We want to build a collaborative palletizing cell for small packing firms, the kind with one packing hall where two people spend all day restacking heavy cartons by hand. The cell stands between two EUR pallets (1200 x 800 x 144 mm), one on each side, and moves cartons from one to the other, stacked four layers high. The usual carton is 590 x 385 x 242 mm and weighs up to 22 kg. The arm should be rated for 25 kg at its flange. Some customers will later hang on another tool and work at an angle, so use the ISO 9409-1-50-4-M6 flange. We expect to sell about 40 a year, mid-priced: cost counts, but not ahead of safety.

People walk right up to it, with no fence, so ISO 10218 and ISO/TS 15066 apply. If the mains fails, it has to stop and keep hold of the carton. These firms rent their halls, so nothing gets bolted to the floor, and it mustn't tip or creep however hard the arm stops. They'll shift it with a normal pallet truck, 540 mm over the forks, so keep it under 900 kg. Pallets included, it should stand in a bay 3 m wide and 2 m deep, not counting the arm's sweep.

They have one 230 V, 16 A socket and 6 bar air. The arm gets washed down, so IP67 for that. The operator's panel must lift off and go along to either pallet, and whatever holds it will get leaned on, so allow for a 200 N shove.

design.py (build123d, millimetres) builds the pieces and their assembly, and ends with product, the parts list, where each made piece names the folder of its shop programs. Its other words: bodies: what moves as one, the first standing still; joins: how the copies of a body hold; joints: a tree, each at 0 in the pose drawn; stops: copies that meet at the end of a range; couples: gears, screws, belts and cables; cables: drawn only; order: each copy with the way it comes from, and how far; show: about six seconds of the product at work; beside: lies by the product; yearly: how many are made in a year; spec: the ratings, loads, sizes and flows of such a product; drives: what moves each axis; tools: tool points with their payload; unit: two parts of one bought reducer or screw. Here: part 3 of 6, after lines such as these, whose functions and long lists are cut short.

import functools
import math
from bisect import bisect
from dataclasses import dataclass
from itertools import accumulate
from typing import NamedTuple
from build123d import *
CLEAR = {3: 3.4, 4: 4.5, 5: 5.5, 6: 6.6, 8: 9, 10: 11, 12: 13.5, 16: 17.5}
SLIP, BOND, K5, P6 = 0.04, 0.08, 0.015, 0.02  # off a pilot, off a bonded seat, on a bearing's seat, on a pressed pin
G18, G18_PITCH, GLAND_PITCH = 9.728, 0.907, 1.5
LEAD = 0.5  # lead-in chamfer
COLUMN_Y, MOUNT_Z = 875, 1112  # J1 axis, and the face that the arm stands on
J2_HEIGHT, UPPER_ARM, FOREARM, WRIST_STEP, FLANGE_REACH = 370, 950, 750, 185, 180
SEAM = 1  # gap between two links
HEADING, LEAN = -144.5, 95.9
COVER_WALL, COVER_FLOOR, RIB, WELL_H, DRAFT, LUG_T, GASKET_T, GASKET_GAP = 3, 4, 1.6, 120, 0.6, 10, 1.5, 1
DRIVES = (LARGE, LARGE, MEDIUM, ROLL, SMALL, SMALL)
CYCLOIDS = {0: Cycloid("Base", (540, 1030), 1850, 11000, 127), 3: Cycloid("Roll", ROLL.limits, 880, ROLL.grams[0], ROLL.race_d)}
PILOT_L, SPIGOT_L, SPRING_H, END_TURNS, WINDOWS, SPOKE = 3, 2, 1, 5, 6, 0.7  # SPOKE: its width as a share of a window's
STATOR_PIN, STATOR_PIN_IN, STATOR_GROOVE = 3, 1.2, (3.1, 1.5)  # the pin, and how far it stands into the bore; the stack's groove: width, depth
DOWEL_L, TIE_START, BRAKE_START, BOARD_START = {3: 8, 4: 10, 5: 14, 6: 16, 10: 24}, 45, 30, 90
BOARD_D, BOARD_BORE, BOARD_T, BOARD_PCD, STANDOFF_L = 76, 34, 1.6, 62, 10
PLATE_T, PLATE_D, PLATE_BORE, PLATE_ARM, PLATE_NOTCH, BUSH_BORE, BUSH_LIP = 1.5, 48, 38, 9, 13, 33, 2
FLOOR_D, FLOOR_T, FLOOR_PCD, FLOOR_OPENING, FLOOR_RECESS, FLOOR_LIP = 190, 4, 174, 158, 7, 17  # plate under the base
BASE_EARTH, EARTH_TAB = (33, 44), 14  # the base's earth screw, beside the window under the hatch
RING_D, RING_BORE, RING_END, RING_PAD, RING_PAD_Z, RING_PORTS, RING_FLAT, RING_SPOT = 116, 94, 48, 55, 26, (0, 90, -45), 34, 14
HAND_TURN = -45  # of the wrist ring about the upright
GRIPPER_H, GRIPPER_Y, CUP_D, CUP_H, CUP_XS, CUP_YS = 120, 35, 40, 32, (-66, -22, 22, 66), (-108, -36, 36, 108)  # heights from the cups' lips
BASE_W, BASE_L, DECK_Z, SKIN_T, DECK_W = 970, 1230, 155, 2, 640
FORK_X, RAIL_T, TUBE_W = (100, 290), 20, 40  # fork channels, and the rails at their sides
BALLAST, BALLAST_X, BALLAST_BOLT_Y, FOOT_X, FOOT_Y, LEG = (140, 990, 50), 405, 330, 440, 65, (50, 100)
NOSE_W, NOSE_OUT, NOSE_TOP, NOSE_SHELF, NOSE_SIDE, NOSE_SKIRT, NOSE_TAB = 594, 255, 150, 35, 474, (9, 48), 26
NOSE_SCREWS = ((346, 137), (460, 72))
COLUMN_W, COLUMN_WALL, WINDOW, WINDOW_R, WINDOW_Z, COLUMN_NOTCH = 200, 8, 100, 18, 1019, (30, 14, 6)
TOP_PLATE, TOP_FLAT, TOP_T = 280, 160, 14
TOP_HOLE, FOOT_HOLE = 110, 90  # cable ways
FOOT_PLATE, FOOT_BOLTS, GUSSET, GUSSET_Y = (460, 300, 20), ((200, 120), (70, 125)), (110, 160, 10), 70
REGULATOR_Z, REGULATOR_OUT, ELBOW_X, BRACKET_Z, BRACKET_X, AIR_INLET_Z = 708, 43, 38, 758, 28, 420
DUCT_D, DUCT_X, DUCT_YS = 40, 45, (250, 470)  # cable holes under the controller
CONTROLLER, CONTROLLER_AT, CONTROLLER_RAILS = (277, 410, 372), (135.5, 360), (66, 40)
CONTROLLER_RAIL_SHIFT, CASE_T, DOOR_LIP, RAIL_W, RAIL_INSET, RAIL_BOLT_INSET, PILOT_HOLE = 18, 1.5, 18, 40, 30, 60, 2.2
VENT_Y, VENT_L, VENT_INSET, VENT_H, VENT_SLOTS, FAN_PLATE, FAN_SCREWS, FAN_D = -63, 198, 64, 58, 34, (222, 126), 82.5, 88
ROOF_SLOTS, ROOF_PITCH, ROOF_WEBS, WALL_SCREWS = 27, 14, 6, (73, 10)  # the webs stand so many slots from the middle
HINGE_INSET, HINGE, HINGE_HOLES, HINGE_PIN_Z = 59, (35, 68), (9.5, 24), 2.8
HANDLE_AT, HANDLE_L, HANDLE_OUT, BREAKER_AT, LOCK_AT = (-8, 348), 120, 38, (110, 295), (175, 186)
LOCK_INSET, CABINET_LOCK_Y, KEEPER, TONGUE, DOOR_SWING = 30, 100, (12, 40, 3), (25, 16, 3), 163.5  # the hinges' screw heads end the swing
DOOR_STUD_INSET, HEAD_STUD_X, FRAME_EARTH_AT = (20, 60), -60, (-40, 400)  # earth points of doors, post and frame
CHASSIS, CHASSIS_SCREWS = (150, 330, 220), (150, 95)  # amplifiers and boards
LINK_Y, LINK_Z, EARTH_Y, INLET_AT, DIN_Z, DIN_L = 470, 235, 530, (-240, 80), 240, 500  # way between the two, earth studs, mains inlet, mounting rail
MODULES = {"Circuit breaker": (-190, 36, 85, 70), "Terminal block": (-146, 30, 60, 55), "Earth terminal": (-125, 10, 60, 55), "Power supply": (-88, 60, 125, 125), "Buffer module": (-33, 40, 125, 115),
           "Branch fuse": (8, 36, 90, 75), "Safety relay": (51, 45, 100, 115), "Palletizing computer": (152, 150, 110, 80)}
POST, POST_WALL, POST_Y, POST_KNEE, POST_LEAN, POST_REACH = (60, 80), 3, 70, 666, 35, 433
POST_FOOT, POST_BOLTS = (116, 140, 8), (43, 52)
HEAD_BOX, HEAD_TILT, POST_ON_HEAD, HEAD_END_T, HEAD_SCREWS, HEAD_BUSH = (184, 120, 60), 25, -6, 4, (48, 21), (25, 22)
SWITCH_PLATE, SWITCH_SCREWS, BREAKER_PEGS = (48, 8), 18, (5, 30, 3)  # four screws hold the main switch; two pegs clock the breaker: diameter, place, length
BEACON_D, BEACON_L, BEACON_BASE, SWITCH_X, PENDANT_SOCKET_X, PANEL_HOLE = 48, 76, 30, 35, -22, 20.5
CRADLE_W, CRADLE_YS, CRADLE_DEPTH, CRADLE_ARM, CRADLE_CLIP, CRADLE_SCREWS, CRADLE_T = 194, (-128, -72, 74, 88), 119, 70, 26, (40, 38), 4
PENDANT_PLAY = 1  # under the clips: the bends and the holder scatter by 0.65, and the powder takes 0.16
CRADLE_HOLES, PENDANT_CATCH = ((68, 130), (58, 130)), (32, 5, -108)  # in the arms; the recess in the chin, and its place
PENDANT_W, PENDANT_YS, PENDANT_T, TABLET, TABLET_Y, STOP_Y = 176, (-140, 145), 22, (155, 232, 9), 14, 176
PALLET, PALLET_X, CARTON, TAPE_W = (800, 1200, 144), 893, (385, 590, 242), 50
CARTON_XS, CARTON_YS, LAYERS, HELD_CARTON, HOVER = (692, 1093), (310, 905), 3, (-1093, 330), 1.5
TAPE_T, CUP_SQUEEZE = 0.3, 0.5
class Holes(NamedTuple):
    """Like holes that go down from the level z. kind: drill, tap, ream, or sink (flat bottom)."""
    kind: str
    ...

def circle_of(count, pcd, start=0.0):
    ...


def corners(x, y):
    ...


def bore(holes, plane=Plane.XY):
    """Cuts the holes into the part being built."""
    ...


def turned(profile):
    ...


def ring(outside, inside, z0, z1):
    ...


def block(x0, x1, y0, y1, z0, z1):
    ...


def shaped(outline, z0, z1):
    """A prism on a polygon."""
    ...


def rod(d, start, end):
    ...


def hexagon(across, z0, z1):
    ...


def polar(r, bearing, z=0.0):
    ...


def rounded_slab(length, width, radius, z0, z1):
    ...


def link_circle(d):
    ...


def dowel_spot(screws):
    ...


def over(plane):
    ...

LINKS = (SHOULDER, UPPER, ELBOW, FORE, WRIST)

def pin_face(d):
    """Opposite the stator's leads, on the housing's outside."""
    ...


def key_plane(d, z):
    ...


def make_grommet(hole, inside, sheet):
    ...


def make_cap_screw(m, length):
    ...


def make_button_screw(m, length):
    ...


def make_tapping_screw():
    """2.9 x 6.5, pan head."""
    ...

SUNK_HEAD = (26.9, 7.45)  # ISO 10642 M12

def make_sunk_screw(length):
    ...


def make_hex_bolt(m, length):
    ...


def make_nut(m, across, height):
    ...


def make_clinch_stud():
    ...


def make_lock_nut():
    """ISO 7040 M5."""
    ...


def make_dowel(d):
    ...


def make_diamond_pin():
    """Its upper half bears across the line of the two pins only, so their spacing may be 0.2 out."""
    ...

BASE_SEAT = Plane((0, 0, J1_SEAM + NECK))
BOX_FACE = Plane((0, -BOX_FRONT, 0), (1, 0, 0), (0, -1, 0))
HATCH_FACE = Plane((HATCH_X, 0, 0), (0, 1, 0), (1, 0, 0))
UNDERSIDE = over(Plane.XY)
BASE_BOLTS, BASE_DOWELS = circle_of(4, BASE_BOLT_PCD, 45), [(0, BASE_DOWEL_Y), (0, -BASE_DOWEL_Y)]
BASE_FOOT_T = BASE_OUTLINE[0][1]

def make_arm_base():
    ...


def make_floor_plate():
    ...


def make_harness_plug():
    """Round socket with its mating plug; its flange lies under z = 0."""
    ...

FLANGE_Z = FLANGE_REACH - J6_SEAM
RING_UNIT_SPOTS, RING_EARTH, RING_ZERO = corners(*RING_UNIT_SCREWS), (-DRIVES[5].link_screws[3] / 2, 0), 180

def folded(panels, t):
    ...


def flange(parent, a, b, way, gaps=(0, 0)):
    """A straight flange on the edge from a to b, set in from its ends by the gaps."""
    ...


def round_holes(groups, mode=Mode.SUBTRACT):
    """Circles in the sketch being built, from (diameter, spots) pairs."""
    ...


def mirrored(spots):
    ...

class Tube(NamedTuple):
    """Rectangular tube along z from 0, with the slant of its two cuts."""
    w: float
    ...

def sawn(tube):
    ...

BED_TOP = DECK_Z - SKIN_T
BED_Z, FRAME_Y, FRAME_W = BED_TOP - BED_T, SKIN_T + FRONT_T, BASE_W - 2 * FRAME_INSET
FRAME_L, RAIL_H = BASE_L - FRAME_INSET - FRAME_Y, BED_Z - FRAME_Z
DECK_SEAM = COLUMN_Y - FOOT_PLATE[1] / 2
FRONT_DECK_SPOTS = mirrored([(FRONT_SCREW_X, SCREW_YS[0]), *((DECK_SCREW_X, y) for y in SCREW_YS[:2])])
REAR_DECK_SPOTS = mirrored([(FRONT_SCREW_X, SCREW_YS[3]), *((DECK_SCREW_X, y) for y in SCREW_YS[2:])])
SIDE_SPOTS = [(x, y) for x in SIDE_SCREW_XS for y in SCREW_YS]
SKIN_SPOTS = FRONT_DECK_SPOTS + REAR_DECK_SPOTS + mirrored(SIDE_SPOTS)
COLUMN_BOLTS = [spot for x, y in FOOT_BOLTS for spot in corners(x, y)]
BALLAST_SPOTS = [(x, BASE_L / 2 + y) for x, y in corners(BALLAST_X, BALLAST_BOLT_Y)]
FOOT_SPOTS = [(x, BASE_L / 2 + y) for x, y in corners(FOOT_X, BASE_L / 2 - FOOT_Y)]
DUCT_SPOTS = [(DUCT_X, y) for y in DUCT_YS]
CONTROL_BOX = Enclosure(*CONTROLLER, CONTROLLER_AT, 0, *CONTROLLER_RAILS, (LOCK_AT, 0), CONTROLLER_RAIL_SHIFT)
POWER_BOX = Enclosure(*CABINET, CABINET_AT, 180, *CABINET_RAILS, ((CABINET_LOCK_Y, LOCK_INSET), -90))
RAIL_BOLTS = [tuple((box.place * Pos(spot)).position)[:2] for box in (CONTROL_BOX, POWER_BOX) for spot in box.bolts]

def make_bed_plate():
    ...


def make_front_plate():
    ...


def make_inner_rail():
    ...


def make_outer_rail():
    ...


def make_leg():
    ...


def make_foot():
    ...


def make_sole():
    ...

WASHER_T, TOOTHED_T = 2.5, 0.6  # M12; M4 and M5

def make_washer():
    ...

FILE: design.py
@functools.cache
def make_toothed_washer(m):
    """DIN 6798 A, pressed flat; it bites through the paint."""
    with BuildPart() as washer:
        add(ring(2 * m, m + 0.3, 0, TOOTHED_T))
        with PolarLocations(m, 14):
            Box(0.4 * m, 0.4, 2, mode=Mode.SUBTRACT)
    return washer.part


def ballast_holes():
    return [Holes("drill", CLEAR[12], [(0, BALLAST_BOLT_Y), (0, -BALLAST_BOLT_Y)], BALLAST[2], BALLAST[2], True)]


@functools.cache
def make_ballast():
    with BuildPart() as ballast:
        add(rounded_slab(*BALLAST[:2], 8, 0, BALLAST[2]))
        bore(ballast_holes())
    return ballast.part


# ================================================================ Skin of the base
def make_front_deck():
    with BuildPart() as deck:
        with BuildSketch():
            Rectangle(DECK_W, DECK_SEAM - 1, align=(Align.CENTER, Align.MIN))
            Rectangle(POST_FOOT[0] + 2, POST_Y + POST_FOOT[1] / 2 + 1, align=(Align.CENTER, Align.MIN), mode=Mode.SUBTRACT)
            round_holes([(CLEAR[6], FRONT_DECK_SPOTS), (CLEAR[8], RAIL_BOLTS), (PLATE_BORE, DUCT_SPOTS)])
        extrude(amount=SKIN_T)
    return deck.part


def make_rear_deck():
    with BuildPart() as deck:
        with BuildSketch():
            with Locations((0, DECK_SEAM)):
                Rectangle(DECK_W, BASE_L - DECK_SEAM, align=(Align.CENTER, Align.MIN))
                Rectangle(FOOT_PLATE[0] + 2, FOOT_PLATE[1] + 1, align=(Align.CENTER, Align.MIN), mode=Mode.SUBTRACT)
            round_holes([(CLEAR[6], REAR_DECK_SPOTS)])
        extrude(amount=SKIN_T)
    return deck.part


def side_cover_panels():
    x0, x1, y, down = DECK_W / 2 + 1, BASE_W / 2, BASE_L / 2, (0, 0, NOSE_SKIRT[0] - DECK_Z)
    a, b, c, d = (x0, -y, DECK_Z), (x0, y, DECK_Z), (x1, y, DECK_Z), (x1, -y, DECK_Z)
    gap = SKIN_T + 0.5
    return [(-1, [a, b, c, d]), flange(0, a, d, down, (0, gap)), flange(0, b, c, down, (0, gap)), flange(0, c, d, down, (0.5, 0.5))]


@functools.cache
def make_side_cover():
    """The same piece left and right, so both ends have the nose's holes."""
    with BuildPart() as cover:
        add(folded(side_cover_panels(), SKIN_T))
        bore([Holes("drill", CLEAR[6], [(x, y - BASE_L / 2) for x, y in SIDE_SPOTS], DECK_Z, SKIN_T + 1, True)])
        bore([Holes("drill", CLEAR[6], NOSE_SCREWS, BASE_L / 2, BASE_L + 1, True)], Plane.XZ)
    return cover.part


def nose_panels():
    (low, knee), gap, back = NOSE_SKIRT, SKIN_T + 0.5, NOSE_SHELF - SKIN_T
    top, toe, wing = (lambda s, p=p: Vector(s * p[0], *p[1:]) for p in ((NOSE_W / 2, -NOSE_SHELF, NOSE_TOP), (NOSE_W / 2, -NOSE_OUT, knee), (NOSE_SIDE, -NOSE_SHELF, knee)))
    panels = [(-1, [top(-1), top(1), toe(1), toe(-1)]), flange(0, top(-1), top(1), (0, NOSE_SHELF - 0.5, 0), (1.3, 1.3)), flange(0, toe(-1), toe(1), (0, 0, low - knee), (1.2, 1.2))]
    for s in (1, -1):
        k, down = len(panels), (wing(s) - top(s)).normalized()
        behind = Vector(0, back, 0)
        panels += [(0, [top(s), toe(s), wing(s)]), flange(k, toe(s), wing(s), (0, 0, low - knee), (1.2, 0)), flange(k, top(s), wing(s), behind, (1, gap))]
        panels += [flange(k + 1, wing(s), wing(s) + Vector(0, 0, low - knee), behind, (1.5, 0)),
                   flange(k + 2, top(s) + behind, wing(s) + behind, Vector(-s * down.Z, 0, s * down.X) * NOSE_TAB, (40, 9))]
    return panels


def make_nose():
    with BuildPart() as nose:
        add(folded(nose_panels(), SKIN_T))
        bore([Holes("drill", CLEAR[6], mirrored(NOSE_SCREWS), SKIN_T, SKIN_T + 1, True)], Plane.XZ)
    return nose.part


# ================================================================ Column
COLUMN_Z = BED_TOP + FOOT_PLATE[2]
COLUMN = Tube(COLUMN_W, COLUMN_W, COLUMN_WALL, MOUNT_Z - TOP_T - COLUMN_Z)
COLUMN_FRONT = Plane((0, -COLUMN_W / 2, -COLUMN_Z), (1, 0, 0), (0, -1, 0))
COLUMN_BACK = Plane((0, COLUMN_W / 2, -COLUMN_Z), (-1, 0, 0), (0, 1, 0))
NOTCH_SPOTS = mirrored([(COLUMN_W / 2, MOUNT_Z - TOP_T)])


def column_holes():
    """In front for the regulator and its hoses; behind for the air inlet."""
    return ([Holes("tap", 5, mirrored([(BRACKET_X, BRACKET_Z)]), 0, COLUMN_WALL + 0.5, True), Holes("drill", 18, mirrored([(ELBOW_X, REGULATOR_Z)]), 0, COLUMN_WALL + 0.5, True)],
            [Holes("tap", 16, [(0, AIR_INLET_Z)], 0, COLUMN_WALL + 0.5, True, GLAND_PITCH)])


def make_column():
    """The notches at its top leave room for the ends of the arm's bolts."""
    with BuildPart() as column:
        add(sawn(COLUMN))
        with BuildSketch(COLUMN_FRONT):
            with Locations((0, WINDOW_Z)):
                RectangleRounded(WINDOW, WINDOW, WINDOW_R)
        extrude(amount=-COLUMN_WALL, mode=Mode.SUBTRACT)
        with BuildSketch(COLUMN_FRONT, COLUMN_BACK):
            with Locations(*NOTCH_SPOTS):
                RectangleRounded(2 * COLUMN_NOTCH[0], 2 * COLUMN_NOTCH[1], COLUMN_NOTCH[2])
        extrude(amount=-COLUMN_NOTCH[0], mode=Mode.SUBTRACT)
        for holes, face in zip(column_holes(), (COLUMN_FRONT, COLUMN_BACK)):
            bore(holes, face)
    return column.part


def top_plate_holes():
    return [Holes("tap", 12, BASE_BOLTS, TOP_T, TOP_T, True), Holes("ream", 10, BASE_DOWELS, TOP_T, TOP_T, True)]


def make_top_plate():
    """Faced, and welded onto the tube's end while bolted to a flat fixture. The arm's seat is then tapped and reamed, and left bare of powder."""
    with BuildPart() as plate:
        with BuildSketch():
            Rectangle(TOP_PLATE, TOP_PLATE)
            chamfer(vertices(), (TOP_PLATE - TOP_FLAT) / 2)
            Circle(TOP_HOLE / 2, mode=Mode.SUBTRACT)
        extrude(amount=TOP_T)
        bore(top_plate_holes())
    return plate.part


def make_foot_plate():
    with BuildPart() as plate:
        with BuildSketch():
            RectangleRounded(*FOOT_PLATE[:2], 6)
            Circle(FOOT_HOLE / 2, mode=Mode.SUBTRACT)
        extrude(amount=FOOT_PLATE[2])
        with Locations(*((x, y, FOOT_PLATE[2]) for x, y in COLUMN_BOLTS)):
            CounterSinkHole(CLEAR[12] / 2, SUNK_HEAD[0] / 2, counter_sink_angle=90)
    return plate.part

@functools.cache
def make_gusset():
    out, up, t = GUSSET
    with BuildPart() as gusset:
        with BuildSketch():
            Polygon((12, 0), (out, 0), (out, 15), (15, up), (0, up), (0, 12), align=None)
        extrude(amount=t)
    return gusset.part


def make_regulator():
    """G1/4 filter regulator with shut-off, on its wall bracket; the origin is on its ports, and the wall toward +y."""
    wall, ears = REGULATOR_OUT, BRACKET_Z - REGULATOR_Z
    with BuildPart() as unit:
        add([rounded_slab(40, 44, 5, -36, 20), rounded_slab(50, 32, 3, -16, 16), rounded_slab(36, 38, 9, -118, -36), ring(30, 0, 20, 36), Pos(0, -22, -8) * rounded_slab(28, 6, 2, -18, 22),
             turned([(0, -135), (3, -135), (3, -128), (6, -126), (6, -118), (0, -118)])])
        add([block(-19, 19, -18, wall, 26, 28), block(-19, 19, wall - 2, wall, 26, ears + 8), Plane.XZ * Pos(0, ears) * rounded_slab(2 * BRACKET_X + 22, 19, 9, -wall, 2 - wall)])
        add(block(-4, 4, -20, -17, -108, -52), mode=Mode.SUBTRACT)
        bore([Holes("drill", CLEAR[5], mirrored([(BRACKET_X, ears)]), 2 - wall, 3, True)], Plane.XZ)
        add(rod(8, (-26, 0, 0), (26, 0, 0)), mode=Mode.SUBTRACT)
    return unit.part


def make_regulator_knob():
    with BuildPart() as knob:
        add(turned([(0, 36), (18, 36), (18, 84, 3), (0, 84)]))
        add([rod(7, polar(20, a, 40), polar(20, a, 85)) for a in range(0, 360, 45)], mode=Mode.SUBTRACT)
    return knob.part


@functools.cache
def make_air_elbow():
    """Push-in elbow for 8 mm tube; it leaves along +y, and turns over for the other side."""
    with BuildPart() as elbow:
        add([rod(13, (25, 0, 0), (ELBOW_X + 7.5, 0, 0)), rod(15, (ELBOW_X, -7.5, 0), (ELBOW_X, 24, 0))])
        add([rod(6, (24, 0, 0), (ELBOW_X, 0, 0)), rod(8, (ELBOW_X, -4.5, 0), (ELBOW_X, 25, 0))], mode=Mode.SUBTRACT)
    return elbow.part


def make_air_inlet():
    with BuildPart() as inlet:
        add([hexagon(22, 0, 8), turned([(0, 8), (6, 8), (6, 28, 1), (0, 28)]), ring(16, 0, -14, 0)])
        Hole(3)
    return inlet.part


# ================================================================ Controller and cabinet
FAN_AT = (VENT_Y, CONTROLLER[2] / 2)
FAN_PLATE_SPOTS = corners(FAN_PLATE[0] / 2 - 7, FAN_PLATE[1] / 2 - 7)
PEG_SPOTS = [(0, side * BREAKER_PEGS[1]) for side in (1, -1)]
FAN_SPOTS = corners(FAN_SCREWS / 2, FAN_SCREWS / 2)
HANDLE_SPOTS = [(HANDLE_AT[0] + side * HANDLE_L / 2, HANDLE_AT[1]) for side in (1, -1)]
WALL_SPOTS = [(WALL_SCREWS[0], z) for z in (WALL_SCREWS[1], CONTROLLER[2] - WALL_SCREWS[1])]
CHASSIS_Z = CONTROLLER[2] - CHASSIS[2] / 2 - 40
CHASSIS_SPOTS = [(y, CHASSIS_Z + z) for y, z in corners(*CHASSIS_SCREWS)]
DIN_SPOTS = mirrored([(DIN_L / 2 - 12, DIN_Z)])
FLOOR_BUSHES = [(x - CONTROLLER_AT[0], y - CONTROLLER_AT[1]) for x, y in DUCT_SPOTS]


def pierce(plane, *groups):
    """Holes through the one wall that lies at the plane."""
    bore([Holes("drill", d, spots, CASE_T + 0.1, 2 * CASE_T + 0.6, True) for d, spots in groups], plane)


def case_panels(box):
    x, y, out = -box.depth / 2, box.width / 2 - CASE_T, (box.depth - DOOR_LIP - 0.5, 0, 0)
    a, b, c, d = (x, -y, 0), (x, y, 0), (x, y, box.height), (x, -y, box.height)
    return [(-1, [a, b, c, d]), flange(0, a, b, out), flange(0, c, d, out)]


def make_case(box):
    """Floor, back and roof."""
    with BuildPart() as case:
        add(folded(case_panels(box), CASE_T))
        pierce(Plane.XY, (CLEAR[8], box.bolts))
        pierce(box.back, (PLATE_BORE, [box.link]), (CLEAR[5], [box.earth]))
        if box is CONTROL_BOX:
            pierce(Plane.XY, (PLATE_BORE, FLOOR_BUSHES))
            pierce(box.back, (CLEAR[5], CHASSIS_SPOTS))
            with BuildSketch(Plane.XY.offset(box.height)):
                with Locations(*((17 - box.depth / 2, k * ROOF_PITCH) for k in range(-(ROOF_SLOTS // 2), ROOF_SLOTS // 2 + 1) if abs(k) != ROOF_WEBS)):
                    Rectangle(14, 8)
            extrude(amount=-CASE_T, mode=Mode.SUBTRACT)
        else:
            pierce(box.back, (PILOT_HOLE, DIN_SPOTS), (PANEL_HOLE, [INLET_AT]))
    return case.part


def make_end_wall(box, hinged):
    with BuildPart() as wall:
        with BuildSketch() as outline:
            with Locations((-box.depth / 2, 0)):
                Rectangle(box.depth - DOOR_LIP - 0.5, box.height, align=Align.MIN)
            fillet(outline.vertices().group_by(Axis.X)[0], 2 * CASE_T)
            if hinged:
                round_holes([(PILOT_HOLE, box.hinge_spots(-1))])
            if hinged and box is CONTROL_BOX:
                round_holes([(CLEAR[5], HANDLE_SPOTS), (PILOT_HOLE, WALL_SPOTS)])
                with Locations((17 - box.depth / 2, box.height / 2)):
                    with GridLocations(0, 30, 1, 12):
                        Rectangle(5, 22, mode=Mode.SUBTRACT)
        extrude(amount=CASE_T)
    return wall.part


def door_panels(box):
    x, y, lip, gap = box.depth / 2, box.width / 2, (-DOOR_LIP, 0, 0), (CASE_T + 0.4,) * 2
    a, b, c, d = (x, -y, 0), (x, -y, box.height), (x, y, box.height), (x, y, 0)
    return [(-1, [a, b, c, d]), flange(0, b, c, lip, gap), flange(0, d, a, lip, gap), flange(0, a, b, lip, (0.4, 0.4)), flange(0, c, d, lip, (0.4, 0.4))]


def make_door(box):
    with BuildPart() as door:
        add(folded(door_panels(box), CASE_T))
        pierce(box.end, (PILOT_HOLE, box.hinge_spots(1)))
        pierce(box.front, (PANEL_HOLE, [box.lock[0]]), (5, [box.door_stud]))
        if box is CONTROL_BOX:
            pierce(box.front, (BREAKER_PEGS[0] + 0.3, [(BREAKER_AT[0] + y, BREAKER_AT[1] + z) for y, z in PEG_SPOTS]))
            pierce(box.front, (PANEL_HOLE, [BREAKER_AT]), (PILOT_HOLE, [(FAN_AT[0] + y, FAN_AT[1] + z) for y, z in FAN_PLATE_SPOTS]))
            with BuildSketch(box.front):
                with Locations(FAN_AT):
                    RectangleRounded(FAN_D + 12, FAN_D + 12, 5)
                with Locations((VENT_Y, VENT_INSET), (VENT_Y, box.height - VENT_INSET)):
                    with GridLocations(VENT_L / (VENT_SLOTS - 1), 0, VENT_SLOTS, 1):
                        Rectangle(3, VENT_H)
            extrude(amount=-CASE_T, mode=Mode.SUBTRACT)
    return door.part


def rail_holes(box):
    """The top wall lets a spacer in, so that the bolt doesn't crush the tube."""
    spots = [(0, RAIL_BOLT_INSET - RAIL_INSET), (0, box.rail.length - RAIL_BOLT_INSET + RAIL_INSET)]
    return [Holes("drill", CLEAR[8], spots, box.rail_h / 2, box.rail_h, True), Holes("drill", 13.5, spots, box.rail_h / 2, box.rail.wall + 0.5, True)]


@functools.cache
def make_spacer(box):
    with BuildPart() as spacer:
        add(ring(13, CLEAR[8], box.rail.wall - box.rail_h, 0))
    return spacer.part


@functools.cache
def make_rail(box):
    with BuildPart() as rail:
        add(sawn(box.rail))
        bore(rail_holes(box), Plane.XZ)
    return rail.part


def make_fan_plate():
    with BuildPart() as plate:
        with BuildSketch():
            RectangleRounded(*FAN_PLATE, 3)
            round_holes([(FAN_D, [(0, 0)]), (CLEAR[4], FAN_SPOTS), (CLEAR[3], FAN_PLATE_SPOTS)])
        extrude(amount=CASE_T)
    return plate.part


def fan_threads():
    return [Holes("tap", 4, FAN_SPOTS, 0, 12)]


def make_fan():
    with BuildPart() as fan:
        add(rounded_slab(92, 92, 5, -25, 0))
        add(ring(FAN_D, 36, -22, 0), mode=Mode.SUBTRACT)
        add([Rot(0, 0, a) * shaped([(19, 3), (41, 3), (29, 29), (3, 41), (3, 19)], -25, -22) for a in range(0, 360, 90)], mode=Mode.SUBTRACT)
        add([Rot(0, 0, a) * Pos(29, 0, -10) * Rot(35, 0, 0) * block(-13, 13, -9, 9, -0.6, 0.6) for a in range(0, 360, 60)])
        bore(fan_threads())
    return fan.part


def make_fan_guard():
    with BuildPart() as guard:
        add([ring(d + 1.8, d - 1.8, 1.6, 3.4) for d in (20, 37, 54, 71, 88)])
        add([Rot(0, 0, a) * block(7, FAN_SCREWS / math.sqrt(2), -1.6, 1.6, 0, 1.8) for a in range(45, 360, 90)])
        add([Pos(x, y) * ring(9, 0, 0, 1.8) for x, y in FAN_SPOTS])
        bore([Holes("drill", CLEAR[4], FAN_SPOTS, 1.8, 2, True)])
    return guard.part


@functools.cache
def make_hinge_leaf(side):
    """The case's leaf (-1) has the outer knuckles and the pin; the door's (1) has the middle one."""
    half, z = HINGE[1] / 2, HINGE_PIN_Z
    with BuildPart() as leaf:
        add(block(*sorted((side * z, side * HINGE[0] / 2)), -half, half, 0, 1.5))
        for y0, y1 in [(-12, 12)] if side > 0 else [(-half, -12.05), (12.05, half)]:
            add([rod(5, (0, y0, z), (0, y1, z)), block(*sorted((0, side * z)), y0, y1, 0, 1.5)])
        add(rod(2.5 if side > 0 else 2.4, (0, -half, z), (0, half, z)), mode=Mode.SUBTRACT if side > 0 else Mode.ADD)
        bore([Holes("drill", CLEAR[3], [(side * HINGE_HOLES[0], k * HINGE_HOLES[1]) for k in (-1, 0, 1)], 1.5, 2, True)])
    return leaf.part


def handle_threads():
    return [Holes("tap", 5, mirrored([(HANDLE_L / 2, 0)]), 0, 12)]


def make_handle():
    with BuildPart() as handle:
        with BuildLine(Plane.XZ) as bow:
            FilletPolyline((-HANDLE_L / 2, 0), (-HANDLE_L / 2, HANDLE_OUT), (HANDLE_L / 2, HANDLE_OUT), (HANDLE_L / 2, 0), radius=14)
        with BuildSketch(Plane((-HANDLE_L / 2, 0, 0))):
            Circle(5)
        sweep(path=bow.line)
        bore(handle_threads(), UNDERSIDE)
    return handle.part


STEM_L = 18  # M20 x 1.5, on all that is held in a panel by a nut


def make_breaker():
    """Its pegs stand in the door and take the handle's torque; the nut only holds it in."""
    d, _, length = BREAKER_PEGS
    with BuildPart() as breaker:
        add([rounded_slab(52, 78, 4, 0, 12), turned([(0, 12), (22, 12), (19, 26), (0, 26)]), rounded_slab(12, 76, 5, 26, 44), ring(20, 0, -STEM_L, 0)])
        add([Pos(x, y) * turned([(0, 0), (d / 2, 0), (d / 2, -length, LEAD), (0, -length)]) for x, y in PEG_SPOTS])
    return breaker.part


KEEPER_Z = -DOOR_LIP - 1 - KEEPER[2]


@functools.cache
def make_lock():
    with BuildPart() as lock:
        add(turned([(4, -STEM_L), (10, -STEM_L), (10, 0), (14, 0), (14, 10, 2), (8, 10), (8, 4), (4, 4)]))
    return lock.part


@functools.cache
def make_lock_insert():
    with BuildPart() as insert:
        add([ring(16 - SLIP, 0, 4, 10), ring(8 - SLIP, 0, -STEM_L, 4)])
        add(block(-1, 1, -6, 6, 6, 10), mode=Mode.SUBTRACT)
    return insert.part


@functools.cache
def make_lock_tongue():
    """Screwed onto the insert from inside; it stands behind the keeper."""
    length, width, t = TONGUE
    with BuildPart() as tongue:
        add([ring(14, 0, KEEPER_Z - t, -STEM_L), block(0, length, -width / 2, width / 2, KEEPER_Z - t, KEEPER_Z)])
    return tongue.part


@functools.cache
def make_keeper():
    """Welded on edge inside the case."""
    with BuildPart() as keeper:
        Box(*KEEPER, align=(Align.MAX, Align.CENTER, Align.MIN))
    return keeper.part


def make_mains_inlet():
    with BuildPart() as inlet:
        add([turned([(0, 0), (17, 0), (17, 4), (14, 4), (14, 30, 1), (11, 30), (11, 12), (0, 12)]), ring(20, 0, -STEM_L, 0)])
    return inlet.part


def chassis_threads():
    return [Holes("tap", 5, corners(*CHASSIS_SCREWS), 0, 12)]


def make_chassis():
    """Six-axis amplifier on its finned sink, with main board, safety board and braking resistor."""
    depth, width, height = CHASSIS
    with BuildPart() as chassis:
        add([block(-width / 2, width / 2, -height / 2, height / 2, 0, 20), block(-width / 2 + 25, width / 2 - 25, -height / 2, height / 2, 60, depth)])
        add([block(x - 2, x + 2, -height / 2, height / 2, 20, 60) for x in range(-120, 121, 20)])
        bore(chassis_threads(), UNDERSIDE)
    return chassis.part


def make_din_rail():
    """TS 35 x 7.5."""
    half = [(0, 0), (13.5, 0), (13.5, 6.5), (17.5, 6.5), (17.5, 7.5), (12.5, 7.5), (12.5, 1), (0, 1)]
    with BuildPart() as rail:
        with BuildSketch(Plane.YZ):
            Polygon(*half, align=None)
            mirror(about=Plane.YZ)
        extrude(amount=DIN_L / 2, both=True)
        bore([Holes("drill", CLEAR[3], [(x, 0) for x, _ in DIN_SPOTS], 1, 2, True)])
    return rail.part


def make_module(name):
    """A unit that snaps over the rail's lips."""
    _, width, height, depth = MODULES[name]
    with BuildPart() as unit:
        add(rounded_slab(width, height, 2, 7.5, depth))
        add([block(-width / 2 + 3, width / 2 - 3, *sorted((side * 17.55, side * 19)), 6, 7.5) for side in (1, -1)])
        add([block(-width / 2 + 3, width / 2 - 3, *sorted((side * 16.9, side * 19)), 5, 6.45) for side in (1, -1)])
    return unit.part


# ================================================================ Pendant post
POST_Z = BED_TOP + POST_FOOT[2]
POST_LOWER = Tube(*POST, POST_WALL, POST_KNEE - POST_Z, (0, POST_LEAN / 2))
POST_UPPER = Tube(*POST, POST_WALL, POST_REACH, (-POST_LEAN / 2, 90 - HEAD_TILT - POST_LEAN))
HEAD_TUBE = Tube(HEAD_BOX[2], HEAD_BOX[1], POST_WALL, HEAD_BOX[0] - 2 * HEAD_END_T)
HEAD_TUBE_PLACE = Plane((HEAD_TUBE.length / 2, 0, 0), (0, 0, 1), (-1, 0, 0))  # of the tube, in the head
HEAD_FRONT, HEAD_BACK = Plane.XY.offset(HEAD_BOX[2] / 2), over(Plane.XY).offset(HEAD_BOX[2] / 2)
HEAD_UNDER = Plane((0, -HEAD_BOX[1] / 2, 0), (1, 0, 0), (0, -1, 0))
CRADLE_Z = HEAD_BOX[2] / 2
PENDANT_Z = CRADLE_Z + CRADLE_DEPTH - CRADLE_T - PENDANT_PLAY
LEAD_AT = Vector(22, PENDANT_YS[0], PENDANT_Z - 13)
LEAD_RUN = Vector(-75, -84, -52)
SWITCH_SPOTS = corners(SWITCH_SCREWS, SWITCH_SCREWS)


def make_post_foot():
    with BuildPart() as foot:
        with BuildSketch():
            RectangleRounded(*POST_FOOT[:2], 3)
            round_holes([(DUCT_D, [(0, 0)]), (CLEAR[8], corners(*POST_BOLTS))])
        extrude(amount=POST_FOOT[2])
    return foot.part


def make_lower_post():
    return sawn(POST_LOWER)


def make_upper_post():
    return sawn(POST_UPPER)


def head_holes():
    """(holes, the face that they go into) as the tube lies by itself."""
    wall = POST_WALL + 0.5
    faces = (([Holes("drill", CLEAR[5], corners(*CRADLE_SCREWS), 0, wall, True)], HEAD_FRONT),
             ([Holes("drill", HEAD_BUSH[0], [(0, -POST_ON_HEAD)], 0, wall, True), Holes("drill", 5, [(HEAD_STUD_X, 0)], 0, wall, True)], HEAD_BACK),
             ([Holes("drill", PANEL_HOLE, [(SWITCH_X, 0), (PENDANT_SOCKET_X, 0)], 0, wall, True), Holes("tap", 4, [(SWITCH_X + x, y) for x, y in SWITCH_SPOTS], 0, wall, True)], HEAD_UNDER))
    return [(holes, Plane(HEAD_TUBE_PLACE.location.inverse() * face.location)) for holes, face in faces]


def make_post_head():
    with BuildPart() as head:
        add(sawn(HEAD_TUBE))
        for holes, face in head_holes():
            bore(holes, face)
    return head.part


def head_end_threads():
    return [Holes("tap", 4, corners(*HEAD_SCREWS), HEAD_END_T, HEAD_END_T, True)]


@functools.cache
def make_head_end():
    """It lies on the tube's sawn end; the seam is welded from outside and ground flush."""
    with BuildPart() as end:
        with BuildSketch():
            RectangleRounded(*HEAD_BOX[1:], 2 * POST_WALL)
            RectangleRounded(78, 38, 8, mode=Mode.SUBTRACT)
        extrude(amount=HEAD_END_T)
        bore(head_end_threads())
    return end.part


@functools.cache
def make_head_lid():
    with BuildPart() as lid:
        with BuildSketch():
            RectangleRounded(*HEAD_BOX[1:], 2 * POST_WALL)
            round_holes([(PANEL_HOLE, [(0, 0)]), (CLEAR[4], corners(*HEAD_SCREWS))])
        extrude(amount=POST_WALL)
    return lid.part


@functools.cache
def make_beacon_base():
    with BuildPart() as base:
        add(turned([(0, -STEM_L), (10, -STEM_L), (10, 0), (BEACON_D / 2 - 2, 0), (BEACON_D / 2 - 2, 16), (BEACON_D / 2 + 1, 18), (BEACON_D / 2 + 1, BEACON_BASE), (9, BEACON_BASE), (9, 55, 3), (0, 55)]))
    return base.part


@functools.cache
def make_beacon_dome():
    with BuildPart() as lens:
        for wall, mode in ((0, Mode.ADD), (2, Mode.SUBTRACT)):
            with BuildSketch(Plane.XZ) as half:
                with Locations((0, BEACON_BASE)):
                    Rectangle(BEACON_D / 2 - wall, BEACON_L - BEACON_BASE - wall, align=Align.MIN)
                fillet(half.vertices().sort_by_distance((BEACON_D, BEACON_L))[0], 19 - wall)
            revolve(axis=Axis.Z, mode=mode)
        add(ring(BEACON_D + 1.5, BEACON_D - 1, BEACON_BASE, BEACON_BASE + 8))
    return lens.part


def make_main_switch():
    """For four-hole mounting from the front, so that its body cannot turn."""
    side, t = SWITCH_PLATE
    with BuildPart() as switch:
        add([rounded_slab(side, side, 4, 0, t), ring(20, 0, -STEM_L, 0)])
        bore([Holes("drill", CLEAR[4], SWITCH_SPOTS, t, t + 1, True)])
    return switch.part


PENDANT_PLUG_L = 34


def make_pendant_socket():
    """Under the head, with the lead's plug locked in it."""
    with BuildPart() as socket:
        add([hexagon(24, 0, 5), turned([(0, 5), (10, 5), (10, 22, 1), (7, 22), (6, PENDANT_PLUG_L), (0, PENDANT_PLUG_L)]), ring(20, 0, -STEM_L, 0)])
    return socket.part


def make_main_switch_handle():
    with BuildPart() as handle:
        add([ring(32, 0, SWITCH_PLATE[1], 16), rounded_slab(10, 52, 4, 16, 28)])
    return handle.part


def cradle_panels():
    """Back, sloping floor, two prongs and two arms, each with a clip."""
    x, (foot, heel, tip, top), front, clip = CRADLE_W / 2, CRADLE_YS, CRADLE_Z + CRADLE_DEPTH, CRADLE_CLIP
    knee = front - PENDANT_T - 14
    panels = [(-1, [(-x, heel, CRADLE_Z), (x, heel, CRADLE_Z), (x, top, CRADLE_Z), (-x, top, CRADLE_Z)]), flange(0, (-x, heel, CRADLE_Z), (x, heel, CRADLE_Z), (0, foot - heel, knee - CRADLE_Z))]
    for s in (1, -1):
        k, outer, inner = len(panels), s * x, s * (x - clip)
        panels += [flange(1, (outer, foot, knee), (inner, foot, knee), (0, 0, front - knee)), flange(k, (outer, foot, front), (inner, foot, front), (0, clip + 4, 0)),
                   (0, [(outer, top, CRADLE_Z), (outer, top - CRADLE_ARM, CRADLE_Z), (outer, tip - clip, front), (outer, tip, front)]),
                   flange(k + 2, (outer, tip - clip, front), (outer, tip, front), (-s * clip, 0, 0))]
    return panels


def make_cradle():
    with BuildPart() as cradle:
        add(folded(cradle_panels(), CRADLE_T))
        bore([Holes("drill", CLEAR[5], corners(*CRADLE_SCREWS), CRADLE_Z + CRADLE_T, CRADLE_T + 1, True)])
        bore([Holes("drill", CRADLE_T, CRADLE_HOLES, CRADLE_W / 2, CRADLE_W + 1, True)], Plane.YZ)
    return cradle.part


def make_pendant():
    """The tablet's holder: tray, chin, hand grip, and the ear for the stop button."""
    foot, top, back = CRADLE_YS[0] + CRADLE_T, PENDANT_YS[1], PENDANT_Z - PENDANT_T
    with BuildPart() as holder:
        add(Pos(0, (foot + top) / 2) * rounded_slab(PENDANT_W, top - foot, 18, back, PENDANT_Z))
        chamfer(holder.edges().group_by(Axis.Z)[-1], CRADLE_T)
        add(Pos(0, PENDANT_YS[0] + 20) * rounded_slab(CRADLE_W - 2 * CRADLE_CLIP - 2, 40, 10, back, PENDANT_Z - 4))
        add(Pos(0, STOP_Y - 25) * rounded_slab(52, 102, 25, back - 34, PENDANT_Z - 6))
        add(Plane.YZ * Pos(0, (CRADLE_Z + CRADLE_T + back + 5) / 2) * rounded_slab(136, back + 5 - CRADLE_Z - CRADLE_T, 16, -20, 20))
        add(Plane.YZ * Pos(0, back - 26) * rounded_slab(100, 44, 14, -21, 21), mode=Mode.SUBTRACT)
        add(rod(8, LEAD_AT + Vector(0, 10, 0), LEAD_AT), mode=Mode.SUBTRACT)
        add(Pos(0, TABLET_Y) * rounded_slab(*TABLET[:2], 6, PENDANT_Z - TABLET[2], PENDANT_Z), mode=Mode.SUBTRACT)
        add(Pos(0, PENDANT_CATCH[2]) * rounded_slab(*PENDANT_CATCH[:2], 2, PENDANT_Z - 1.5, PENDANT_Z), mode=Mode.SUBTRACT)
    return holder.part


def make_tablet():
    with BuildPart() as tablet:
        add(Pos(0, TABLET_Y) * rounded_slab(*TABLET[:2], 6, PENDANT_Z - TABLET[2], PENDANT_Z - 1))
    return tablet.part


def make_stop_collar():
    with BuildPart() as collar:
        add(ring(38, 0, 0, 4))
    return collar.part


def make_stop_button():
    with BuildPart() as button:
        add(turned([(0, 4), (10, 4), (10, 10), (16, 11), (16, 21, 3), (0, 22)]))
    return button.part


def make_pendant_tail():
    """The first end of the plug-in lead; the rest is among the cables."""
    with BuildPart() as tail:
        with BuildLine() as line:
            Line(LEAD_AT + Vector(0, 10, 0), LEAD_AT)
            TangentArc(LEAD_AT, LEAD_AT + LEAD_RUN, tangent=(0, -1, 0))
        with BuildSketch(Plane(LEAD_AT + Vector(0, 10, 0), z_dir=(0, -1, 0))):
            Circle(4)
        sweep(path=line.line)
    return tail.part


# ================================================================ Pallets and cartons
@functools.cache
def make_pallet():
    width, length, height = PALLET
    board, wide, narrow = 22, 145, 100
    runners = [(-width / 2, narrow - width / 2), (-wide / 2, wide / 2), (width / 2 - narrow, width / 2)]
    rows = [(y - wide / 2, y + wide / 2) for y in ((wide - length) / 2, 0, (length - wide) / 2)]
    tops = [(0, wide), *((side * x, w) for x, w in (((width - wide) / 4, narrow), ((width - wide) / 2, wide)) for side in (1, -1))]
    with BuildPart() as pallet:
        add([block(*xs, -length / 2, length / 2, 0, board) for xs in runners])
        add([block(*xs, *ys, board, height - 2 * board) for xs in runners for ys in rows])
        add([block(-width / 2, width / 2, *ys, height - 2 * board, height - board) for ys in rows])
        add([block(x - w / 2, x + w / 2, -length / 2, length / 2, height - board, height) for x, w in tops])
        add([Pos(x, y) * shaped(circle_of(4, 34), 0, height) for x, y in corners(width / 2, length / 2)], mode=Mode.SUBTRACT)
    return pallet.part


@functools.cache
def make_carton():
    """Its bottom flaps leave a gap, in which the tape of the one below lies."""
    width, length, height = CARTON
    with BuildPart() as carton:
        add(block(-width / 2, width / 2, -length / 2, length / 2, 0, height))
        add(block(-TAPE_W / 2 - 1, TAPE_W / 2 + 1, -length / 2, length / 2, 0, 2 * TAPE_T), mode=Mode.SUBTRACT)
    return carton.part


@functools.cache
def make_tape():
    _, length, height = CARTON
    with BuildPart() as tape:
        add(block(-TAPE_W / 2, TAPE_W / 2, -length / 2 - TAPE_T, length / 2 + TAPE_T, 2 * TAPE_T, height + TAPE_T))
        add(block(-TAPE_W, TAPE_W, -length / 2, length / 2, 0, height), mode=Mode.SUBTRACT)
    return tape.part


# ================================================================ Where things stand
DROP = math.degrees(math.asin((MOUNT_Z + J2_HEIGHT + UPPER_ARM * math.cos(math.radians(LEAN)) - PALLET[2] - HOVER - CARTON[2] + CUP_SQUEEZE - GRIPPER_H - FLANGE_REACH) / FOREARM))
AT_BASE = Pos(0, COLUMN_Y, MOUNT_Z)
AT_J2 = AT_BASE * Pos(0, 0, J2_HEIGHT) * Rot(0, 0, HEADING)
AT_SHOULDER, AT_UPPER = AT_J2 * Rot(0, -90, 0), AT_J2 * Rot(0, LEAN - 90, 0)
AT_ELBOW = AT_UPPER * Pos(UPPER_ARM, 0, 0) * Rot(0, DROP - LEAN + 90, 0)
AT_WRIST = AT_ELBOW * Pos(FOREARM, 0, 0) * Rot(0, 90 - DROP, 0)
AT_LINKS = (AT_SHOULDER, AT_UPPER, AT_ELBOW, AT_ELBOW, AT_WRIST)
SEATS = [AT_BASE * BASE_SEAT.location, *(at * link.seat.location for at, link in zip(AT_LINKS, LINKS))]
AT_RING = Plane(SEATS[5].position, polar(1, HAND_TURN), (0, 0, -1)).location
FLANGES = [*(at * link.flange.location for at, link in zip(AT_LINKS, LINKS)), AT_RING]
AT_GRIPPER = Pos(AT_RING.position - Vector(0, 0, FLANGE_Z + GRIPPER_H))
MITRES = [(at * mitre.plane.location, mitre) for at, link in zip(AT_LINKS, LINKS) for mitre in link.mitres]
AT_COLUMN = Pos(0, COLUMN_Y, COLUMN_Z)
AT_REGULATOR = Pos(0, COLUMN_Y - COLUMN_W / 2 - REGULATOR_OUT, REGULATOR_Z)
AT_AIR_INLET = AT_COLUMN * COLUMN_BACK.location * Pos(0, AIR_INLET_Z)
AT_KNEE = Pos(0, POST_Y, POST_KNEE) * Rot(POST_LEAN, 0, 0)
AT_HEAD = AT_KNEE * Pos(0, 0, POST_REACH) * Rot(POST_UPPER.bevels[1], 0, 0) * Pos(0, -POST_ON_HEAD, HEAD_BOX[2] / 2)
HEAD_ENDS = [AT_HEAD * Plane((side * HEAD_BOX[0] / 2, 0, 0), (0, 1, 0), (side, 0, 0)).location for side in (1, -1)]
AT_SWITCH = AT_HEAD * HEAD_UNDER.location * Pos(SWITCH_X, 0)
AT_PENDANT_SOCKET = AT_HEAD * HEAD_UNDER.location * Pos(PENDANT_SOCKET_X, 0)
AT_CONTROL_DOOR = CONTROL_BOX.place * CONTROL_BOX.front.location
AT_FAN = AT_CONTROL_DOOR * Pos(FAN_AT)
AT_CHASSIS = CONTROL_BOX.place * CONTROL_BOX.back.location * Pos(0, CHASSIS_Z, CASE_T)
AT_DIN_RAIL = POWER_BOX.place * POWER_BOX.back.location * Pos(0, DIN_Z, CASE_T)
AT_BOX = AT_BASE * BOX_FACE.location
AT_HATCH = AT_BASE * HATCH_FACE.location
ENCLOSURES = (CONTROL_BOX, POWER_BOX)
FLIP, UPRIGHT, LYING = Rot(180, 0, 0), Rot(90, 0, 0), Rot(-90, 0, 0)
AT_INLET = POWER_BOX.place * POWER_BOX.back.location * Pos(INLET_AT) * FLIP
EARTH_STUDS = [box.place * box.back.location * Pos(box.earth) for box in ENCLOSURES]
CLINCH_STUDS = [*(box.place * box.front.location * Pos(box.door_stud) * FLIP for box in ENCLOSURES), AT_HEAD * Pos(HEAD_STUD_X, 0, -HEAD_BOX[2] / 2)]
EARTH_SEATS = [at * Pos(0, 0, t) for at, t in zip(EARTH_STUDS + CLINCH_STUDS, (CASE_T,) * 4 + (POST_WALL,))]
AT_FRAME_EARTH = Pos(*FRAME_EARTH_AT, BED_Z) * FLIP
HINGES = [box.place * box.end.location * Pos(box.seam, z) for box in ENCLOSURES for z in box.hinge_zs]
LOCKS = [box.place * box.front.location * Location(*box.lock) for box in ENCLOSURES]
# Board k reads the sensor of the joint before it, so J1's drive has none.
BOARDS = [*(seat * Pos(0, 0, d.z_board) for seat, d in zip(SEATS, DRIVES)), AT_RING * Pos(0, 0, RING_END - SPIGOT_L - STANDOFF_L)]
STANDOFF_FEET = [at * Pos(0, 0, -BOARD_T * (k > 0)) for k, at in enumerate(BOARDS[:6])]
CABLE_PLATES = [at * Pos(0, 0, -STANDOFF_L - PLATE_T) for at in STANDOFF_FEET]
GUIDED = (2, 4)  # the harness only passes a bush at J3 and J5, so that it twists over the length of two links
EARTH_MITRES = [(at, mitre) for at, mitre in MITRES if mitre.earth]
LINK_EARTHS = [AT_HATCH * Pos(BASE_EARTH), *(at * Pos(*mitre.earth, -GASKET_GAP / 2) for at, mitre in EARTH_MITRES), AT_RING * Pos(*RING_EARTH, SEAM + DRIVES[5].link_t)]
CARTONS = [Pos(x, y, PALLET[2] + layer * CARTON[2]) for layer in range(LAYERS) for x in CARTON_XS for y in CARTON_YS]
CARTONS += [*(Pos(-CARTON_XS[0], y, PALLET[2]) for y in CARTON_YS), Pos(*HELD_CARTON, PALLET[2] + HOVER)]


def pattern(places, spots=((0, 0),), z=0.0, turn=Location()):
    return [at * Pos(x, y, z) * turn for at in (places if isinstance(places, list) else [places]) for x, y in spots]


def seats(d, *where):
    """Places on the link that holds the drive, in each joint of that size."""
    return pattern([at for at, drive in zip(SEATS, DRIVES) if drive is d], *where)


def flanges(d, *where):
    """The same on the link that the drive turns."""
    return pattern([at for at, drive in zip(FLANGES, DRIVES) if drive is d], *where)


def strain_waves(places, d):
    return [at for k, at in enumerate(places) if DRIVES[k] is d and k not in CYCLOIDS]


def pin_places(d):
    return [at * pin_face(d).location * Pos(0, 0, (d.motor[0] - d.housing_d) / 2 - STATOR_PIN_IN) for at in seats(d)]


def clamp_places(d):
    return [at for k, at in enumerate(CABLE_PLATES) if DRIVES[k] is d and k not in GUIDED]


def bearing_places(d):
    return [at * Pos(0, 0, z) for at in seats(d) for z in (d.z_stator, d.z_brake + 1 + SPRING_H)]


def key_places(d):
    return [at * key_plane(d, z).location for at in seats(d) for z in d.z_keys]


def dowel_places(d):
    """In the seat, in the reducer's output, and in the sensor."""
    low = DOWEL_L[d.dowel] / 2
    return [at for three in zip(seats(d, dowel_spot(d.seat_screws), d.z_seat - low), flanges(d, [(d.hub_screws[3] / 2, 0)], d.z_out - low),
                                flanges(d, dowel_spot(d.link_screws), SEAM - low)) for at in three]


def link_screw_places(d):
    return flanges(d, link_circle(d), d.z_out, FLIP) if d.from_behind else flanges(d, link_circle(d), SEAM + d.link_t)


def cover_screws(m):
    return [place for at, mitre in MITRES if mitre.m == m for place in pattern(at, mitre.spots, GASKET_GAP / 2 + COVER_FLOOR)]


if __name__ == "__main__":
    assembly = Compound(children=[
        Pos(0, 0, BED_Z) * make_bed_plate(),  # Bed plate-1
        Pos(0, FRAME_Y, 0) * UPRIGHT * make_front_plate(),  # Front plate-1
        *[at * make_inner_rail() for at in pattern(Location(), mirrored([(FORK_X[0] - RAIL_T / 2, FRAME_Y)]), BED_Z - RAIL_H / 2, LYING)],  # Inner rail
        *[at * make_outer_rail() for at in pattern(Location(), mirrored([(FORK_X[1] + TUBE_W / 2, FRAME_Y)]), BED_Z - RAIL_H / 2, LYING)],  # Outer rail
        *[at * make_leg() for at in pattern(Location(), FOOT_SPOTS, BED_Z - LEG[1])],  # Leg
        *[at * make_foot() for at in pattern(Location(), FOOT_SPOTS)],  # Levelling foot
        *[at * make_sole() for at in pattern(Location(), FOOT_SPOTS)],  # Foot sole
        *[at * make_nut(16, 24, 8) for at in pattern(Location(), FOOT_SPOTS, BED_Z - LEG[1] - 8)],  # Foot nut
        *[at * make_ballast() for at in pattern([Pos(0, 0, BED_Z - k * BALLAST[2]) for k in (1, 2)], mirrored([(BALLAST_X, BASE_L / 2)]))],  # Ballast plate
        *[at * make_washer() for at in pattern(Location(), BALLAST_SPOTS, BED_Z - 2 * BALLAST[2], FLIP) + pattern(AT_BASE, BASE_BOLTS, BASE_FOOT_T)],  # Washer

        *[at * make_hex_bolt(12, 120) for at in pattern(Location(), BALLAST_SPOTS, BED_Z - 2 * BALLAST[2] - WASHER_T, FLIP)],  # Ballast bolt
        Pos(0, 0, BED_TOP) * make_front_deck(),  # Front deck-1
        Pos(0, 0, BED_TOP) * make_rear_deck(),  # Rear deck-1
        *[at * make_side_cover() for at in (Pos(0, BASE_L / 2) * Rot(0, 0, a) for a in (0, 180))],  # Side cover
        Location() * make_nose(),  # Nose-1
        *[at * make_button_screw(6, 10) for at in pattern(Location(), SKIN_SPOTS, DECK_Z) + pattern(UPRIGHT, mirrored(NOSE_SCREWS), SKIN_T)],  # Deck screw
        Pos(0, COLUMN_Y, BED_TOP) * make_foot_plate(),  # Foot plate-1
        AT_COLUMN * make_column(),  # Column-1
        *[at * make_gusset() for at in (AT_COLUMN * Rot(0, 0, a) * Pos(COLUMN_W / 2, y + GUSSET[2] / 2) * UPRIGHT for a in (0, 180) for y in (GUSSET_Y, -GUSSET_Y))],  # Gusset
        AT_BASE * Pos(0, 0, -TOP_T) * make_top_plate(),  # Top plate-1
        *[at * make_sunk_screw(35) for at in pattern(AT_COLUMN, COLUMN_BOLTS)],  # Column screw
        AT_REGULATOR * make_regulator(),  # Filter regulator-1
        AT_REGULATOR * make_regulator_knob(),  # Regulator knob-1
        *[at * make_air_elbow() for at in (AT_REGULATOR * Rot(0, a, 0) for a in (0, 180))],  # Air elbow
        AT_AIR_INLET * make_air_inlet(),  # Air inlet-1
        *[at * make_button_screw(5, 10) for at in pattern(AT_COLUMN * COLUMN_FRONT.location, mirrored([(BRACKET_X, BRACKET_Z)]), 2)],  # Bracket screw
        *[at * make_rail(CONTROL_BOX) for at in pattern(CONTROL_BOX.place, CONTROL_BOX.rail_starts, -CONTROL_BOX.rail_h / 2, LYING)],  # Controller rail
        *[at * make_spacer(CONTROL_BOX) for at in pattern(CONTROL_BOX.place, CONTROL_BOX.bolts)],  # Controller spacer
        CONTROL_BOX.place * make_case(CONTROL_BOX),  # Controller case-1
        CONTROL_BOX.place * CONTROL_BOX.end.offset(-CASE_T).location * make_end_wall(CONTROL_BOX, True),  # Controller hinge wall-1
        CONTROL_BOX.place * CONTROL_BOX.end.offset(-CONTROL_BOX.width).location * make_end_wall(CONTROL_BOX, False),  # Controller end wall-1
        CONTROL_BOX.place * make_door(CONTROL_BOX),  # Controller door-1
        *[at * make_cap_screw(8, 60) for at in pattern(CONTROL_BOX.place, CONTROL_BOX.bolts, CASE_T)],  # Controller bolt
        *[at * make_rail(POWER_BOX) for at in pattern(POWER_BOX.place, POWER_BOX.rail_starts, -POWER_BOX.rail_h / 2, LYING)],  # Cabinet rail
        *[at * make_spacer(POWER_BOX) for at in pattern(POWER_BOX.place, POWER_BOX.bolts)],  # Cabinet spacer
        POWER_BOX.place * make_case(POWER_BOX),  # Cabinet case-1
        POWER_BOX.place * POWER_BOX.end.offset(-CASE_T).location * make_end_wall(POWER_BOX, True),  # Cabinet hinge wall-1
        POWER_BOX.place * POWER_BOX.end.offset(-POWER_BOX.width).location * make_end_wall(POWER_BOX, False),  # Cabinet end wall-1
        POWER_BOX.place * make_door(POWER_BOX),  # Cabinet door-1
        *[at * make_cap_screw(8, 40) for at in pattern(POWER_BOX.place, POWER_BOX.bolts, CASE_T)],  # Cabinet bolt
        *[at * make_button_screw(5, 16) for at in pattern(EARTH_STUDS, turn=FLIP)],  # Earth stud
        *[at * make_clinch_stud() for at in CLINCH_STUDS],  # Clinch stud
        *[at * make_toothed_washer(5) for at in [*EARTH_SEATS, AT_FRAME_EARTH]],  # Toothed washer
        *[at * make_nut(5, 8, 4.7) for at in pattern(EARTH_SEATS, z=TOOTHED_T)],  # Earth nut
        AT_FRAME_EARTH * Pos(0, 0, TOOTHED_T) * make_button_screw(5, 10),  # Earth screw-1
        *[at * make_hinge_leaf(-1) for at in HINGES],  # Case leaf
        *[at * make_hinge_leaf(1) for at in HINGES],  # Door leaf
        *[at * make_tapping_screw() for at in (place for box in ENCLOSURES for side in (1, -1) for place in pattern(box.place * box.end.location, box.hinge_spots(side), 1.5))],  # Hinge screw
        *[at * make_tapping_screw() for at in pattern(AT_FAN, FAN_PLATE_SPOTS, CASE_T) + pattern(AT_DIN_RAIL, [(x, 0) for x, _ in DIN_SPOTS], 1)],  # Sheet screw
        *[at * make_tapping_screw() for at in pattern(CONTROL_BOX.place * CONTROL_BOX.end.location, WALL_SPOTS)],  # Wall screw
        AT_FAN * make_fan_plate(),  # Fan plate-1
        AT_FAN * make_fan(),  # Fan-1
        AT_FAN * Pos(0, 0, CASE_T) * make_fan_guard(),  # Fan guard-1
        *[at * make_button_screw(4, 12) for at in pattern(AT_FAN, FAN_SPOTS, CASE_T + 1.8)],  # Fan screw
        CONTROL_BOX.place * CONTROL_BOX.end.location * Pos(HANDLE_AT) * make_handle(),  # Handle-1
        AT_CHASSIS * make_chassis(),  # Controller chassis-1
        *[at * make_button_screw(5, 10) for at in pattern(CONTROL_BOX.place * CONTROL_BOX.end.location, HANDLE_SPOTS, -CASE_T, FLIP) + pattern(AT_CHASSIS, corners(*CHASSIS_SCREWS), -CASE_T, FLIP)],  # Case screw
        AT_CONTROL_DOOR * Pos(BREAKER_AT) * make_breaker(),  # Door breaker-1
        *[at * make_lock() for at in LOCKS],  # Door lock
        *[at * make_lock_insert() for at in LOCKS],  # Lock insert
        *[at * make_lock_tongue() for at in LOCKS],  # Lock tongue
        *[at * make_keeper() for at in pattern(LOCKS, [(LOCK_INSET - CASE_T, 0)], KEEPER_Z)],  # Keeper
        AT_INLET * make_mains_inlet(),  # Mains inlet-1
        AT_DIN_RAIL * make_din_rail(),  # DIN rail-1
        AT_DIN_RAIL * Pos(MODULES["Circuit breaker"][0], 0) * make_module("Circuit breaker"),  # Circuit breaker-1
        AT_DIN_RAIL * Pos(MODULES["Terminal block"][0], 0) * make_module("Terminal block"),  # Terminal block-1
        AT_DIN_RAIL * Pos(MODULES["Power supply"][0], 0) * make_module("Power supply"),  # Power supply-1
        AT_DIN_RAIL * Pos(MODULES["Earth terminal"][0], 0) * make_module("Earth terminal"),  # Earth terminal-1
        AT_DIN_RAIL * Pos(MODULES["Buffer module"][0], 0) * make_module("Buffer module"),  # Buffer module-1
        AT_DIN_RAIL * Pos(MODULES["Branch fuse"][0], 0) * make_module("Branch fuse"),  # Branch fuse-1
        AT_DIN_RAIL * Pos(MODULES["Safety relay"][0], 0) * make_module("Safety relay"),  # Safety relay-1
        AT_DIN_RAIL * Pos(MODULES["Palletizing computer"][0], 0) * make_module("Palletizing computer"),  # Palletizing computer-1
        Pos(0, POST_Y, BED_TOP) * make_post_foot(),  # Post foot-1
        Pos(0, POST_Y, POST_Z) * make_lower_post(),  # Lower post-1
        AT_KNEE * make_upper_post(),  # Upper post-1
        AT_HEAD * HEAD_TUBE_PLACE.location * make_post_head(),  # Post head-1
        *[at * make_head_end() for at in pattern(HEAD_ENDS, z=-HEAD_END_T)],  # Head end
        *[at * make_head_lid() for at in HEAD_ENDS],  # Head lid
        *[at * make_button_screw(4, 8) for at in pattern(HEAD_ENDS, corners(*HEAD_SCREWS), POST_WALL)],  # Lid screw
        *[at * make_hex_bolt(8, 25) for at in pattern(Pos(0, POST_Y), corners(*POST_BOLTS), POST_Z)],  # Post bolt
        *[at * make_beacon_base() for at in pattern(HEAD_ENDS, z=POST_WALL)],  # Beacon base
        *[at * make_beacon_dome() for at in pattern(HEAD_ENDS, z=POST_WALL)],  # Beacon dome
        AT_SWITCH * make_main_switch(),  # Main switch-1
        AT_SWITCH * make_main_switch_handle(),  # Main switch handle-1
        *[at * make_button_screw(4, 12) for at in pattern(AT_SWITCH, SWITCH_SPOTS, SWITCH_PLATE[1])],  # Switch screw
        AT_PENDANT_SOCKET * make_pendant_socket(),  # Pendant socket-1
        *[at * make_nut(20, 30, 10) for at in pattern([*HEAD_ENDS, AT_PENDANT_SOCKET * Pos(0, 0, -POST_WALL), *pattern(AT_CONTROL_DOOR, [BREAKER_AT, LOCK_AT], -CASE_T), AT_INLET * Pos(0, 0, -CASE_T), LOCKS[1] * Pos(0, 0, -CASE_T)], turn=FLIP)],  # Panel nut
        AT_HEAD * make_cradle(),  # Cradle-1
        *[at * make_button_screw(5, 16) for at in pattern(AT_HEAD, corners(*CRADLE_SCREWS), CRADLE_Z + CRADLE_T)],  # Cradle screw
        *[at * make_lock_nut() for at in pattern(AT_HEAD, corners(*CRADLE_SCREWS), CRADLE_Z - POST_WALL, FLIP)],  # Cradle nut
        AT_HEAD * Pos(0, POST_ON_HEAD, -HEAD_BOX[2] / 2) * make_grommet(*HEAD_BUSH, POST_WALL),  # Head bush-1
        AT_HEAD * make_pendant(),  # Pendant holder-1
        AT_HEAD * make_tablet(),  # Tablet-1
        AT_HEAD * Pos(0, STOP_Y, PENDANT_Z - 6) * make_stop_collar(),  # Stop collar-1
        AT_HEAD * Pos(0, STOP_Y, PENDANT_Z - 6) * make_stop_button(),  # Stop button-1
        AT_HEAD * make_pendant_tail(),  # Pendant lead-1
        AT_BASE * make_arm_base(),  # Arm base-1
        AT_BASE * Pos(*BASE_DOWELS[0], -DOWEL_L[10] / 2) * make_dowel(10),  # Base dowel-1
        AT_BASE * Pos(*BASE_DOWELS[1], -DOWEL_L[10] / 2) * make_diamond_pin(),  # Diamond pin-1
        *[at * make_cap_screw(12, 45) for at in pattern(AT_BASE, BASE_BOLTS, BASE_FOOT_T + WASHER_T)],  # Base bolt
        AT_BASE * Pos(0, 0, FLOOR_RECESS - FLOOR_T) * make_floor_plate(),  # Floor plate-1
        AT_BASE * Pos(0, 0, FLOOR_RECESS - FLOOR_T) * make_harness_plug(),  # Harness plug-1
